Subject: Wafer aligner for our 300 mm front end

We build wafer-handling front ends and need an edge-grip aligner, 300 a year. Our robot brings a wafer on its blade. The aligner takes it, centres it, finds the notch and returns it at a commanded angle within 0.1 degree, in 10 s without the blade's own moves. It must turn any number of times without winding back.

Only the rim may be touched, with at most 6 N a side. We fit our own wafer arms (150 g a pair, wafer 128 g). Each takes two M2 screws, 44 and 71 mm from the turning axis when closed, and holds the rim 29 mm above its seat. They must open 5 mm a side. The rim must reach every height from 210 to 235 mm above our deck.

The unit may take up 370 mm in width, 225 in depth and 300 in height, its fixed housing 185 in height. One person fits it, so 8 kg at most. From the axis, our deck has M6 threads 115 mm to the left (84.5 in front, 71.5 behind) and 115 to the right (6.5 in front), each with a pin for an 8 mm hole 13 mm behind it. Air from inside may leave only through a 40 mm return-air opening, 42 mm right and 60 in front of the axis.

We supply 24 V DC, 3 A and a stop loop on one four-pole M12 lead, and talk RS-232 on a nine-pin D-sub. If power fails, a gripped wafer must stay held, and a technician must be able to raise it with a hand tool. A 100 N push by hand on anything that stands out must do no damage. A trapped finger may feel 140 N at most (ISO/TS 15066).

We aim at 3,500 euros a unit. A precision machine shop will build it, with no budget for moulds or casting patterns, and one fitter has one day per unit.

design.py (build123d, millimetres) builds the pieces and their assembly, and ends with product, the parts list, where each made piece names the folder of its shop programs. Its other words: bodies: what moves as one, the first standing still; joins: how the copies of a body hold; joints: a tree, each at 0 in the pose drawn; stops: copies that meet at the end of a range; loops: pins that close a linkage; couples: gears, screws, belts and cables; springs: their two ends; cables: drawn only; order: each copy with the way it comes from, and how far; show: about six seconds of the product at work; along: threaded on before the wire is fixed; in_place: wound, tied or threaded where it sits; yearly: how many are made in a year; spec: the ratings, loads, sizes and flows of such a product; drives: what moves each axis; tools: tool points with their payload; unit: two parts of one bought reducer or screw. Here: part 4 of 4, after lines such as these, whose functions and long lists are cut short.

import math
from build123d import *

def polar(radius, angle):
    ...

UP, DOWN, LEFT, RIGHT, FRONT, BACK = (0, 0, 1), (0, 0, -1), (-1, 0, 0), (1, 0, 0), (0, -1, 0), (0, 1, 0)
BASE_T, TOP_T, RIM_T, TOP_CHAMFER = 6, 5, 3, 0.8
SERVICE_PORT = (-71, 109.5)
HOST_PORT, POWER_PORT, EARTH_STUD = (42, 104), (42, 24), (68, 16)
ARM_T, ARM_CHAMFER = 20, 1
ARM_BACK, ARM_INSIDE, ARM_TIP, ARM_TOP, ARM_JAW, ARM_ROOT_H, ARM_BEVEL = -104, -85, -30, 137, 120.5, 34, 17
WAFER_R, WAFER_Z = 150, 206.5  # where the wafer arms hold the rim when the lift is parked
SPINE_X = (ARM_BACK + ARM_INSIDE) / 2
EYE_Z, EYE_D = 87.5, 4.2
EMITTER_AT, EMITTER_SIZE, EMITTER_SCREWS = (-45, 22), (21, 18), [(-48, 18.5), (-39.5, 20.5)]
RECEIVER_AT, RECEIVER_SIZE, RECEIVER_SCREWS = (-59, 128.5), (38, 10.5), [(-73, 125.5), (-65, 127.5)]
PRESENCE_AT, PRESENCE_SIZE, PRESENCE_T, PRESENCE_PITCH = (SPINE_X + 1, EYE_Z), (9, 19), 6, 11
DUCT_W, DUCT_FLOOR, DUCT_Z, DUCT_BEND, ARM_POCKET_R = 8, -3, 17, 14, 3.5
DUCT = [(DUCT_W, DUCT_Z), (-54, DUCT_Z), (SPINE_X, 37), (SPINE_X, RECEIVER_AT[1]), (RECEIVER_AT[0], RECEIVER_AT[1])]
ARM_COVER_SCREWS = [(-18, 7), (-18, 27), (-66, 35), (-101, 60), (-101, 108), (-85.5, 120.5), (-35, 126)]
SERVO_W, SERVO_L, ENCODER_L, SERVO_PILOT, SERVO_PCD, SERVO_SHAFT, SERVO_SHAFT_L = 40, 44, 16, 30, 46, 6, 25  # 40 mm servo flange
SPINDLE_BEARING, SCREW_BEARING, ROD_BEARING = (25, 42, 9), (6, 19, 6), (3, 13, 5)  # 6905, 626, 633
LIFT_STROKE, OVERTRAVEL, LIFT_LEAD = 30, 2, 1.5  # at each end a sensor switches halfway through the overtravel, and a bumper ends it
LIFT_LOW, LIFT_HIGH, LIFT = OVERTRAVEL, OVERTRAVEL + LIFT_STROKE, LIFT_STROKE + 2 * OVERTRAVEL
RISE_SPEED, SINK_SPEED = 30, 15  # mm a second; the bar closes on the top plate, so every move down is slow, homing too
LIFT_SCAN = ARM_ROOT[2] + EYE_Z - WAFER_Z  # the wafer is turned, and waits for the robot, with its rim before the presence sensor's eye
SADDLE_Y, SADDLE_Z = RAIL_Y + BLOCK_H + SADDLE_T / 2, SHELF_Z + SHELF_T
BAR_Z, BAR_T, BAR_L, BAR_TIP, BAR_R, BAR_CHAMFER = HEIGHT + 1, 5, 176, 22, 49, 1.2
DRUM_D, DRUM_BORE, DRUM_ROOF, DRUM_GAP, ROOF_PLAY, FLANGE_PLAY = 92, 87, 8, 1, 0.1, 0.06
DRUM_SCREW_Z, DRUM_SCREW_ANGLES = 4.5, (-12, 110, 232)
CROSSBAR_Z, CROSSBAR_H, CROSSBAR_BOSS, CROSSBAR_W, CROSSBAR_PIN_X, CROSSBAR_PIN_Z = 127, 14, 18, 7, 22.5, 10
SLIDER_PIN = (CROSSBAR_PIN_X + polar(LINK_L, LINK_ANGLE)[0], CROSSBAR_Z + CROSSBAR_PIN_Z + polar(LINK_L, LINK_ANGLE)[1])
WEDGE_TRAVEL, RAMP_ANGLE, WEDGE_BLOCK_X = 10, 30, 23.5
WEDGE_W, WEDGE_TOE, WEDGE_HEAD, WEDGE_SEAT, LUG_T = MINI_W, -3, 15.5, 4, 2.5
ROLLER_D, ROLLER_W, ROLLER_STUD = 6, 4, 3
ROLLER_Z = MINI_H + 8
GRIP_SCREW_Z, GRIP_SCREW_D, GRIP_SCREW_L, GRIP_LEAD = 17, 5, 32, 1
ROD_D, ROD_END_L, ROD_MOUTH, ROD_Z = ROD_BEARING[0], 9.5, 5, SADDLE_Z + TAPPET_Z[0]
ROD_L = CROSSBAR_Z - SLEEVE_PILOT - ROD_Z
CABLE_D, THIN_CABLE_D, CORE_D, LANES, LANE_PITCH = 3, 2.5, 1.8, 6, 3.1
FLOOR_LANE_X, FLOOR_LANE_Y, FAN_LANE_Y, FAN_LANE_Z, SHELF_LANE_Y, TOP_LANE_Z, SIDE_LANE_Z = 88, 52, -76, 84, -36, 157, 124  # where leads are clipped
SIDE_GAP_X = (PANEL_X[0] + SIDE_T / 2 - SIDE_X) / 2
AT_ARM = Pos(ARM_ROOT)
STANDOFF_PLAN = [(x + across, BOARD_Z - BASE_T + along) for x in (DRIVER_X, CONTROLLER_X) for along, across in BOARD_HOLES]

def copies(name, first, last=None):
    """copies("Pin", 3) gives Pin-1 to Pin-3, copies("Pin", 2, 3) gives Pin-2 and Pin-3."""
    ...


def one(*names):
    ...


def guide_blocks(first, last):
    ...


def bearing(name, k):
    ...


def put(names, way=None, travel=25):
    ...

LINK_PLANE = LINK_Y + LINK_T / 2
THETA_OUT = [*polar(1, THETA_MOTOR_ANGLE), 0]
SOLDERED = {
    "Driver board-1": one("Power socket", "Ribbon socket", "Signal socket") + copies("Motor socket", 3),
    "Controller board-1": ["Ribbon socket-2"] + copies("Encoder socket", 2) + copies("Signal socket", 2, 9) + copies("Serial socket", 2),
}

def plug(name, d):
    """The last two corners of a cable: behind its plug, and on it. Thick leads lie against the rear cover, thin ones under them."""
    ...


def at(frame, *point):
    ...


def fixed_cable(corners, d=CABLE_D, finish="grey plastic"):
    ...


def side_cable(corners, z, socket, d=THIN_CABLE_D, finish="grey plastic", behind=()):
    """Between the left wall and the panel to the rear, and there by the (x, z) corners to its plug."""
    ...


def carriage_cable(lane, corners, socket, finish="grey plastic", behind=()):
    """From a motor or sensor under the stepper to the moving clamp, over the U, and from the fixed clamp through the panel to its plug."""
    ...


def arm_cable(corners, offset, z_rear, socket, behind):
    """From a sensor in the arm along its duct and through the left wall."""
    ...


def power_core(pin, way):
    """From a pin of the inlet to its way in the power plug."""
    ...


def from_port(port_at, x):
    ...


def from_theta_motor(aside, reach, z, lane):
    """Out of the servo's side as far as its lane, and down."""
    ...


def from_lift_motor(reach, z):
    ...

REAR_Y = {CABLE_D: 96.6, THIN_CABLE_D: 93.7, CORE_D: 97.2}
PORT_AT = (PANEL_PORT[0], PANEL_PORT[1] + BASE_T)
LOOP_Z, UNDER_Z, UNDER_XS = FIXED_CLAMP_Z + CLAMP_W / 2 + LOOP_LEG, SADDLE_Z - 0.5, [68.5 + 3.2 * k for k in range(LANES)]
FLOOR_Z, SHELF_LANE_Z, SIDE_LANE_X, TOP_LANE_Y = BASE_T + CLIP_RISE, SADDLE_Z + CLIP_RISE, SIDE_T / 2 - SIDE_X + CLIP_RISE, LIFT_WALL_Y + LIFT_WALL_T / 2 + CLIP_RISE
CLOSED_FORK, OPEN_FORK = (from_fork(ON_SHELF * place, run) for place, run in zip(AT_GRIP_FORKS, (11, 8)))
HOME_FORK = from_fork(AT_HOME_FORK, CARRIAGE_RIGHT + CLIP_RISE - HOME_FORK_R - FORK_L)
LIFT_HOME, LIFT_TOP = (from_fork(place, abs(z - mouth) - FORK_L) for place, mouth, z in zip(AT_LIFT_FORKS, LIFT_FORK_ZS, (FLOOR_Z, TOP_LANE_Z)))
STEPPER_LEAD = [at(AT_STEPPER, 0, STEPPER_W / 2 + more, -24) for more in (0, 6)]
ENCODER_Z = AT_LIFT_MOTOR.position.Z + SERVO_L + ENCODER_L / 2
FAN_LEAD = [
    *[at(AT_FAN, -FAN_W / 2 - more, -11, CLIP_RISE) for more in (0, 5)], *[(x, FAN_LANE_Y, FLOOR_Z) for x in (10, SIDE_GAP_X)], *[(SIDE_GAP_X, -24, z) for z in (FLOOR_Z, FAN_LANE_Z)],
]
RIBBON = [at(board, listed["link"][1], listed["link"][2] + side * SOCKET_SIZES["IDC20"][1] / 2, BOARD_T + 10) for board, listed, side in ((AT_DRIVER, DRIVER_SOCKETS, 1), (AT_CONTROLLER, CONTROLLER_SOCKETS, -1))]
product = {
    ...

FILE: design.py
    "loops": [
        {"between": ["wedge", "rod"], "type": "slot", "at": [0, (WEDGE_W - ROLLER_W) / 2, SADDLE_Z + ROLLER_Z], "axis": BACK, "along": [polar(1, RAMP_ANGLE)[0], 0, polar(1, RAMP_ANGLE)[1]]},
        {"between": ["rod", "crossbar"], "at": [0, 0, ROD_Z + ROD_L + ROD_BEARING[2] / 2], "axis": UP},
        *[{"between": [f"{hand} link", f"{hand} slide"], "at": [side * SLIDER_PIN[0], LINK_PLANE, SLIDER_PIN[1]], "axis": BACK} for hand, side in (("right", 1), ("left", -1))],
    ],
    "couples": [
        {"follows": "lift screw", "drive": "lift", "ratio": 360 / LIFT_LEAD, "between": one("Lead screw", "Lead nut"), "unit": True},
        {"follows": "lift motor", "drive": "lift screw", "between": one("Motor pulley", "Screw pulley"), "belt": "Lift belt-1"},
        {"follows": "theta motor", "drive": "theta", "between": one("Motor pulley-2", "Spindle pulley"), "belt": "Theta belt-1"},
        {"follows": "grip screw", "drive": "grip", "ratio": 360 / GRIP_LEAD, "between": one("Stepper screw", "Stepper nut"), "unit": True},
    ],
    "stops": [
        {"joint": "lift", "at": 0, "between": one("Grip shelf", "Lift bumper")},
        {"joint": "lift", "at": LIFT, "between": one("Motor plate", "Lift bumper-2")},
        {"joint": "crossbar", "at": 0, "between": one("Stem", "Hub")},
        {"joint": "grip", "at": 0, "between": one("Wedge", "Stepper bracket")},
        {"joint": "grip", "at": WEDGE_TRAVEL, "between": one("Wedge", "Wedge stop pin")},
    ],
    "springs": [{"copy": "Grip spring-1", "from": ["rotor", [0, 0, BAR_Z - DRUM_ROOF]], "to": ["crossbar", [0, 0, CROSSBAR_Z + CROSSBAR_H]]}],
    # A belt passes 95%, a lead screw 30% dry and 44% freshly greased. The drivers limit theta to 2.06 A (0.11 Nm), the lift to 0.38 A (0.02 Nm),
    # and the stepper to 0.4 A (0.03 Nm), which the linkage bears with a slide blocked.
    # Downward the controller holds the lift to SINK_SPEED and, by its shunt, to 0.3 A (0.016 Nm; a dry screw needs 0.010). A finger of 75 N/mm under the bar then takes
    # 55 N of thrust, 29 of weight and 38 from the drive's 0.023 J: 122 N, where ISO/TS 15066 allows 140. On a stall the lift backs up; without power the key does that, 1.5 mm a turn.
    # Upward, a finger under the sensor arm's jaw takes 70 N of thrust less 29 of weight, and 76 from the drive at RISE_SPEED: 117 N.
    # With the bar within 14 degrees of the key hole, the controller turns the open arms aside before the lift sinks.
    # Through 8:1, rotor, arms and wafer have 27 times the theta servo's own inertia. The spring closes the slides with 3.5 N each.
    "drives": [
        {"joint": "lift", "by": one("Servo stator", "Servo rotor"), "rated": 45, "peak": 47, "speed": RISE_SPEED},
        {"joint": "theta", "by": one("Servo stator-2", "Servo rotor-2"), "rated": 0.7, "peak": 0.8, "speed": 360},
        {"joint": "grip", "by": one("Stepper stator", "Stepper screw"), "rated": 30, "peak": 55, "speed": 20},
    ],
    # A wafer of 128 g and a pair of wafer arms, which the user screws to the guide blocks: half on each slide, taken at the wafer's rim.
    "tools": [{"on": f"Guide block-{k}", "at": [side * WAFER_R, 0, WAFER_Z], "payload_kg": 0.14} for k, side in ((2, 1), (4, -1))],

    # Rails. +24 V, 3 A: from the host through the power inlet and the 4 A fuse F1, in a holder on the driver board.
    # Motor rail, 24 V: behind the relay K1 and the transistor Q1, which charges the rail with 2.5 A after K1 has closed. The stop loop of the inlet
    # feeds K1's coil, holds Q1 on and keeps the three drivers awake: an open loop cuts all drives in each of these three ways.
    # +5 V, 0.5 A: converter on the controller board, for encoders and sensors. +3.3 V, 0.15 A: regulator behind it, for the logic.
    # Lift and theta servos: one DRV8313 each (0.38 A and 2.06 A peak); grip stepper: DRV8825 (0.4 A). The ribbon brings their commands from the controller.
    # Encoders, the five fork sensors, the beam emitter, the line sensor and the presence sensor go to the controller, as do both serial ports.
    # The fan runs on +24 V from the driver board, and its stall alarm pulls the drivers' fault line. It sends some 7 m3/h down through the base into the host's
    # return air, away from the wafer. The sinking drum displaces 0.4, so the box stays 10 Pa under the room, and air flows inward at drum, slots, seams and key hole.
    # No brake: the lead screws lock themselves. No cable enters the rotor. The frame is earthed at the screw beside the inlet.
    # The carriage's six leads are of high-flex cable, with 115 between their clamps.
    "cables": [
        carriage_cable(0, [*OPEN_FORK, (40, -30, SHELF_LANE_Z), (UNDER_XS[0], -30, UNDER_Z)], "grip open", behind=[(29, 40), (41, 56)]),
        carriage_cable(1, [*CLOSED_FORK, (CLOSED_FORK[1][0], SHELF_LANE_Y, SHELF_LANE_Z), (20, SHELF_LANE_Y, SHELF_LANE_Z), (UNDER_XS[1], SHELF_LANE_Y, UNDER_Z)], "grip closed"),
        carriage_cable(2, from_theta_motor(0, SERVO_W / 2, -30, 2), "theta motor", "orange plastic"),
        carriage_cable(3, from_theta_motor(8, SERVO_W / 2 - 1, -SERVO_L - ENCODER_L / 2, 3), "theta encoder", "green plastic"),
        carriage_cable(4, [*STEPPER_LEAD, (UNDER_XS[4], 36, UNDER_Z)], "grip motor", "orange plastic"),
        carriage_cable(5, [*HOME_FORK, (HOME_FORK[1][0], 0, 76), (UNDER_XS[5], 0, 56), (UNDER_XS[5], 0, UNDER_Z)], "theta home"),
        side_cable(from_lift_motor(SERVO_W / 2, 62), 62, "lift motor", CABLE_D, "orange plastic"),
        side_cable(from_lift_motor(SERVO_W / 2 - 1, ENCODER_Z), 94, "lift encoder", CABLE_D, "green plastic", [(-12, 94)]),
        fixed_cable([
            *LIFT_HOME, (70, -85, FLOOR_Z), (FLOOR_LANE_X, -65, FLOOR_Z), (FLOOR_LANE_X, FLOOR_LANE_Y, FLOOR_Z), (20, FLOOR_LANE_Y, FLOOR_Z),
            (-3, FLOOR_LANE_Y, PORT_AT[1] - 5), (-3, REAR_Y[CABLE_D], PORT_AT[1] - 5), *plug("lift home", CABLE_D),
        ]),
        side_cable([*LIFT_TOP, (-6, TOP_LANE_Y, TOP_LANE_Z), (-62, TOP_LANE_Y, TOP_LANE_Z), (SIDE_LANE_X, -62, SIDE_LANE_Z), (SIDE_LANE_X, 40, SIDE_LANE_Z)], 120, "lift top", CABLE_D),
        arm_cable([(RECEIVER_AT[0] - RECEIVER_SIZE[0] / 2, 0, RECEIVER_AT[1]), (SPINE_X, 0, RECEIVER_AT[1]), (SPINE_X, 7, 106), (SPINE_X, 7, DUCT[2][1]), (DUCT[1][0], 7, DUCT_Z)], (2.5, 1.7), 149, "receiver", [(52, 149), (52, 72)]),
        arm_cable([(SPINE_X, 0, EYE_Z - PRESENCE_SIZE[1] / 2), (SPINE_X, 4, DUCT[2][1]), (DUCT[1][0], 4, DUCT_Z)], (0, -2.4), 139, "presence", [(38, 139), (41, 62)]),
        arm_cable([(EMITTER_AT[0] + EMITTER_SIZE[0] / 2, 0, DUCT_Z + 1.5)], (-2.5, 1.7), 144, "emitter", [(42, 144), (43, 76)]),
        side_cable([*from_port(SERVICE_PORT, -83.5), (-83.5, 25, SERVICE_PORT[1] + BASE_T)], 114, "service", behind=[(28, 114), (28, 62)]),
        side_cable(from_port(HOST_PORT, -80), 108, "host", behind=[(23, 108)]),
        fixed_cable([*FAN_LEAD, (SIDE_GAP_X, REAR_Y[CABLE_D], FAN_LANE_Z), *plug("fan", CABLE_D)], finish="black rubber"),
        *[power_core(pin, way) for way, pin in enumerate((2, 3, 1, 0))],
        fixed_cable(RIBBON, 1),
    ],
    "order": [
        {"group": "lift screw", "steps": [
            put("Screw foot"), put(bearing("Screw", 1), UP), put(bearing("Screw", 2), UP), put("Bearing retainer", UP), put(copies("Retainer screw", 2), UP),
            put(one("Lead screw", "Lead nut"), UP, 40), put("Screw end nut", DOWN), put("Screw pulley", DOWN), put("Pulley set screw-3", LEFT, 15),
        ]},
        {"group": "grip drive", "steps": [
            put("Grip shelf"), put(["Short rail-1", *guide_blocks(5, 5)], UP), put(copies("Wedge rail screw", 2), DOWN), put("Wedge", UP), put(copies("Wedge screw", 2), UP),
            {"group": "grip motor", "steps": [
                put("Stepper bracket"), put(copies("Bracket dowel", 2), DOWN), put(one("Stepper stator", "Stepper screw", "Stepper nut"), RIGHT, 40), put(copies("Stepper face screw", 4), LEFT, 12),
            ]},
            put("Wedge stop pin", UP), put("@grip motor", UP, 30), put(copies("Upright screw", 3, 4), DOWN),  # the nut drops between the wedge's lugs
            {"group": "tappet", "steps": [
                put("Guide post"), put(copies("Post dowel", 2), DOWN), put(["Short rail-2", *guide_blocks(6, 6)], FRONT), put(copies("Tappet rail screw", 2), BACK),
                put("Tappet", FRONT), put(copies("Tappet screw", 2), FRONT), put("Cam follower", FRONT),
            ]},
            put(copies("Fork sensor", 3, 4), UP), put(copies("Sensor screw", 5, 8), UP), put(copies("Cable clip", 7, 8), UP), put(copies("Cable clip screw", 7, 8), UP),
            put("@tappet", UP, 45), put(copies("Upright screw", 2), DOWN), put("Grip flag", UP, 35), put(copies("Grip flag screw", 2), FRONT),
        ]},
        {"group": "theta motor", "steps": [
            put("Motor plate"), put(one("Servo stator-2", "Servo encoder-2", "Servo rotor-2"), DOWN, 30), put(copies("Theta servo screw", 4), UP), put("Motor pulley-2", UP), put("Pulley set screw-2", THETA_OUT, 10),
        ]},
        {"group": "spindle", "steps": [
            put("Carriage plate"), put("Bearing housing", UP, 40), put(bearing("Spindle", 1), UP, 45), put(one("Outer spacer", "Inner spacer"), UP, 35), put(bearing("Spindle", 2), UP),
            put("Bearing cap", UP), put(copies("Housing screw", 4), UP), {"group": "shaft", "steps": [put("Spindle"), put(one("Sleeve bush", "Flange dowel"), UP)]},
            put("Spindle pulley", UP), put("@shaft", UP, 70), put("Locknut", DOWN),
            put("@theta motor", THETA_OUT, 55), {"put": one("Theta belt"), "in_place": "wound"},  # an endless belt, laid on slack and then tensioned
            put(copies("Tension washer", 4), UP), put(copies("Theta tension screw", 4), UP), put("Lift flag", LEFT, 10), put(copies("Lift flag screw", 2), LEFT, 10),
        ]},
        {"group": "flange", "steps": [put("Rotor flange"), put("Home flag", DOWN), put(copies("Home flag screw", 2), DOWN)]},
        {"group": "home sensor", "steps": [put("Home sensor post"), put("Fork sensor-2", FRONT), put(copies("Sensor screw", 3, 4), FRONT)]},
        {"group": "lift", "steps": [
            put("Lift wall"), put(copies("Wall dowel", 3, 4), DOWN), put(one("Lift rail", "Lift block"), BACK), put(copies("Lift rail screw", 3), FRONT),
            put("Saddle", BACK), put(copies("Saddle set screw", 2), LEFT), put(copies("Saddle screw", 4), BACK),  # the set screws seat the shoulder before these four are tightened
            put(copies("Saddle dowel", 2), UP), put(copies("Saddle dowel", 3, 4), DOWN), put("@lift screw", BACK, 30), put(copies("Foot screw", 2), FRONT), put("@grip drive", DOWN, 130), put(copies("Shelf screw", 2), DOWN),
            put("@spindle", UP, 110), put(copies("Carriage screw", 2), UP), put(copies("Lead nut screw", 2), UP), put("@flange", UP), put(copies("Flange screw", 4), UP),
            put("@home sensor", RIGHT), put(copies("Home post screw", 2), DOWN, 18), put("Cable clip-9", RIGHT), put("Cable clip screw-9", RIGHT),
            put("Cable clamp", LEFT), put(copies("Clamp screw", 2), LEFT),  # over the six leads, which are all on the carriage by now
        ]},
        {"group": "lift motor", "steps": [
            put("Lift motor bracket"), put(one("Servo stator", "Servo encoder", "Servo rotor"), UP, 30), put(copies("Lift servo screw", 4), DOWN), put("Motor pulley", DOWN), put("Pulley set screw", FRONT, 10),
        ]},
        {"group": "lift sensor", "steps": [put("Lift sensor post"), put(one("Fork sensor", "Fork sensor-5"), BACK), put(copies("Sensor screw", 2) + copies("Sensor screw", 9, 10), BACK)]},
        {"group": "arm", "steps": [
            put("Sensor arm"), put(one("Beam emitter", "Line sensor", "Presence sensor"), BACK), put(copies("Optic screw", 4), FRONT), put(copies("Presence sensor screw", 2), BACK),
            put("Arm cover", BACK), put(copies("Arm cover screw", len(ARM_COVER_SCREWS)), BACK), put(copies("Arm dowel", 2), RIGHT),
        ]},
        {"group": "left side", "steps": [
            put("Left wall"), put("Top dowel", UP), put(copies("Wall dowel", 2), DOWN), put("Cable bush", RIGHT), put("@arm", LEFT), put(copies("Arm screw", 2), RIGHT),
            put(copies("Serial port", 2) + one("Power inlet"), LEFT), put(copies("Port jack screw", 4), LEFT), put("Port cap", LEFT), put(copies("Port cap screw", 2), LEFT),
            put("Earth washer", LEFT), put("Earth screw", LEFT), put(copies("Cable clip", 4, 5), RIGHT), put(copies("Cable clip screw", 4, 5), RIGHT),
        ]},
        {"group": "top", "steps": [put("Top plate"), put("Stop post", DOWN), put("Top screw M3-8", UP), put("Lift bumper-2", DOWN)]},
        {"group": "rod", "steps": [put("Push rod"), put("Rod clip", LEFT, 10), put(bearing("Rod", 1), UP), put("Rod clip-2", LEFT, 10)]},
        {"group": "rotor", "steps": [
            put("Diamond bar"), put("Tip pin-1", RIGHT), put("Tip pin-2", LEFT), put(["Wing rail-1", *guide_blocks(1, 2)], UP), put(["Wing rail-2", *guide_blocks(3, 4)], UP), put(copies("Wing rail screw", 6), DOWN),
            put("Drum roof", DOWN), put("Bar dowel", UP), put(copies("Bar screw", 3), DOWN), put("Hub", UP), put("Stem bush", DOWN), put(copies("Hub screw", 3), DOWN),
            *[{"put": one(name), "path": [[side * 4, 0, 0], [0, 0, 30]]} for name, side in (("Slider", 1), ("Left slider", -1))], put(copies("Slider screw", 4), UP),
            put("Stem", UP, 60), put("Grip spring", DOWN, 30), put("Crossbar", DOWN),
            *[step for k in (1, 2) for step in (put(f"Link-{k}", DOWN, 40), put(f"Short pin-{k}", BACK, 50), put(f"Pin clip-{k}", DOWN, 40), put(f"Long pin-{k}", BACK, 50), put(f"Pin clip-{k + 2}", DOWN))],
            put("@rod", DOWN), put("Guide sleeve", DOWN, 95), put(copies("Sleeve screw", 2), DOWN), put("Drum", DOWN, 135),
            *[put(f"Drum screw-{k + 4}", (*polar(1, angle), 0), 60) for k, angle in enumerate(DRUM_SCREW_ANGLES)],
        ]},
        {"group": "driver", "steps": [put("Driver board"), put(SOLDERED["Driver board-1"], BACK)]},
        {"group": "controller", "steps": [put("Controller board"), put(SOLDERED["Controller board-1"], BACK)]},
        {"group": "boards", "steps": [
            put("Board panel"), put(copies("Clinch nut", 2), DOWN, 8), put(copies("Clinch nut", 3, 4), UP, 8), put(copies("Standoff", len(STANDOFF_PLAN)), FRONT), put("Panel bush", FRONT),
            put("Cable arm", FRONT), put(copies("Cable arm screw", 2), BACK), put("@driver", BACK), put("@controller", BACK), put(copies("Board screw", len(STANDOFF_PLAN)), BACK),
        ]},
        put("Base plate"), put("Fan", UP), put(copies("Fan screw", 4), UP), put(copies("Cable clip", 10, 12), UP), put(copies("Cable clip screw", 10, 12), UP),
        put("Lift bumper", UP), put("@lift", UP, 130), put(copies("Base screw M4", 6, 7), DOWN),
        put("@lift sensor", FRONT), put("Base screw M3", DOWN), put(copies("Cable clip", 3), UP, 3), put(copies("Cable clip screw", 3), UP, 10), put("Cable clip-6", BACK), put("Cable clip screw-6", BACK),
        {"put": ["@left side"], "path": [[0, 0, 8], [-40, 0, 0]]}, put(copies("Base screw M4", 3), DOWN), put("@lift motor", BACK, 115),
        {"put": one("Lift belt"), "in_place": "wound"},  # an endless belt, laid on slack and then tensioned
        put(copies("Tension washer", 5, 6), LEFT), put(copies("Lift tension screw", 2), LEFT),
        put("@boards", BACK, 70), put(copies("Panel base screw", 2), DOWN),
        put("Cable clamp-2", RIGHT, 20), put(copies("Clamp screw", 3, 4), RIGHT, 20),  # the leads are laid and plugged here, while the right side and the top are open
        put(one("Right wall") + copies("Post", 2), RIGHT), put(copies("Base screw M4", 4, 5) + copies("Base screw M4", 8, 9), DOWN),
        put("@top", UP, 45), put(copies("Top screw M4", 5) + copies("Top screw M3", 7) + copies("Panel top screw", 2), UP), put("@rotor", UP, 135),
        *[put(f"Drum screw-{k + 1}", (*polar(1, angle), 0), 15) for k, angle in enumerate(DRUM_SCREW_ANGLES)],
        put("Rod set screw", FRONT, 95), put("Cover-1", FRONT, 105), put("Cover-2", BACK, 105),
        put(copies("Cover screw", 2) + copies("Cover screw", 5, 6), LEFT), put(copies("Cover screw", 3, 4) + copies("Cover screw", 7, 8), RIGHT),
    ],
    "show": [
        {"move": {"grip": WEDGE_TRAVEL, "lift": LIFT_LOW}, "seconds": 0.5},
        {"move": {"lift": LIFT_HIGH}, "seconds": 1.1},
        {"move": {"grip": 0}, "seconds": 0.5},
        {"move": {"lift": LIFT_SCAN}, "seconds": (LIFT_HIGH - LIFT_SCAN) / SINK_SPEED, "steady": True},
        {"move": {"theta": 360}, "seconds": 1.4},
        {"move": {"theta": 540}, "seconds": 0.7},
        {"move": {"lift": LIFT_HIGH}, "seconds": 0.9},
        {"move": {"grip": WEDGE_TRAVEL}, "seconds": 0.5},
        {"move": {"lift": LIFT_LOW}, "seconds": LIFT_STROKE / SINK_SPEED, "steady": True},
    ],
    "spec": {
        "grams": 6400, "volts": 24, "watts": 72,
        "work": [{"drive": "grip", "by": "motor", "out": "right slide", "travel": 6, "newtons": 5, "rated": 30}],
        "loads": [  # a hand on what stands out
            {"on": "Sensor arm-1", "newtons": 100, "way": BACK, "at": list(at(AT_ARM, ARM_TIP - 10, -ARM_T / 2, ARM_JAW + 8))},
            {"on": "Diamond bar-1", "newtons": 100, "way": DOWN, "at": [BAR_L / 2 - 4, -7, BAR_Z + BAR_T]},
            {"joint": "right slide", "newtons": 100},
        ],
    },
}
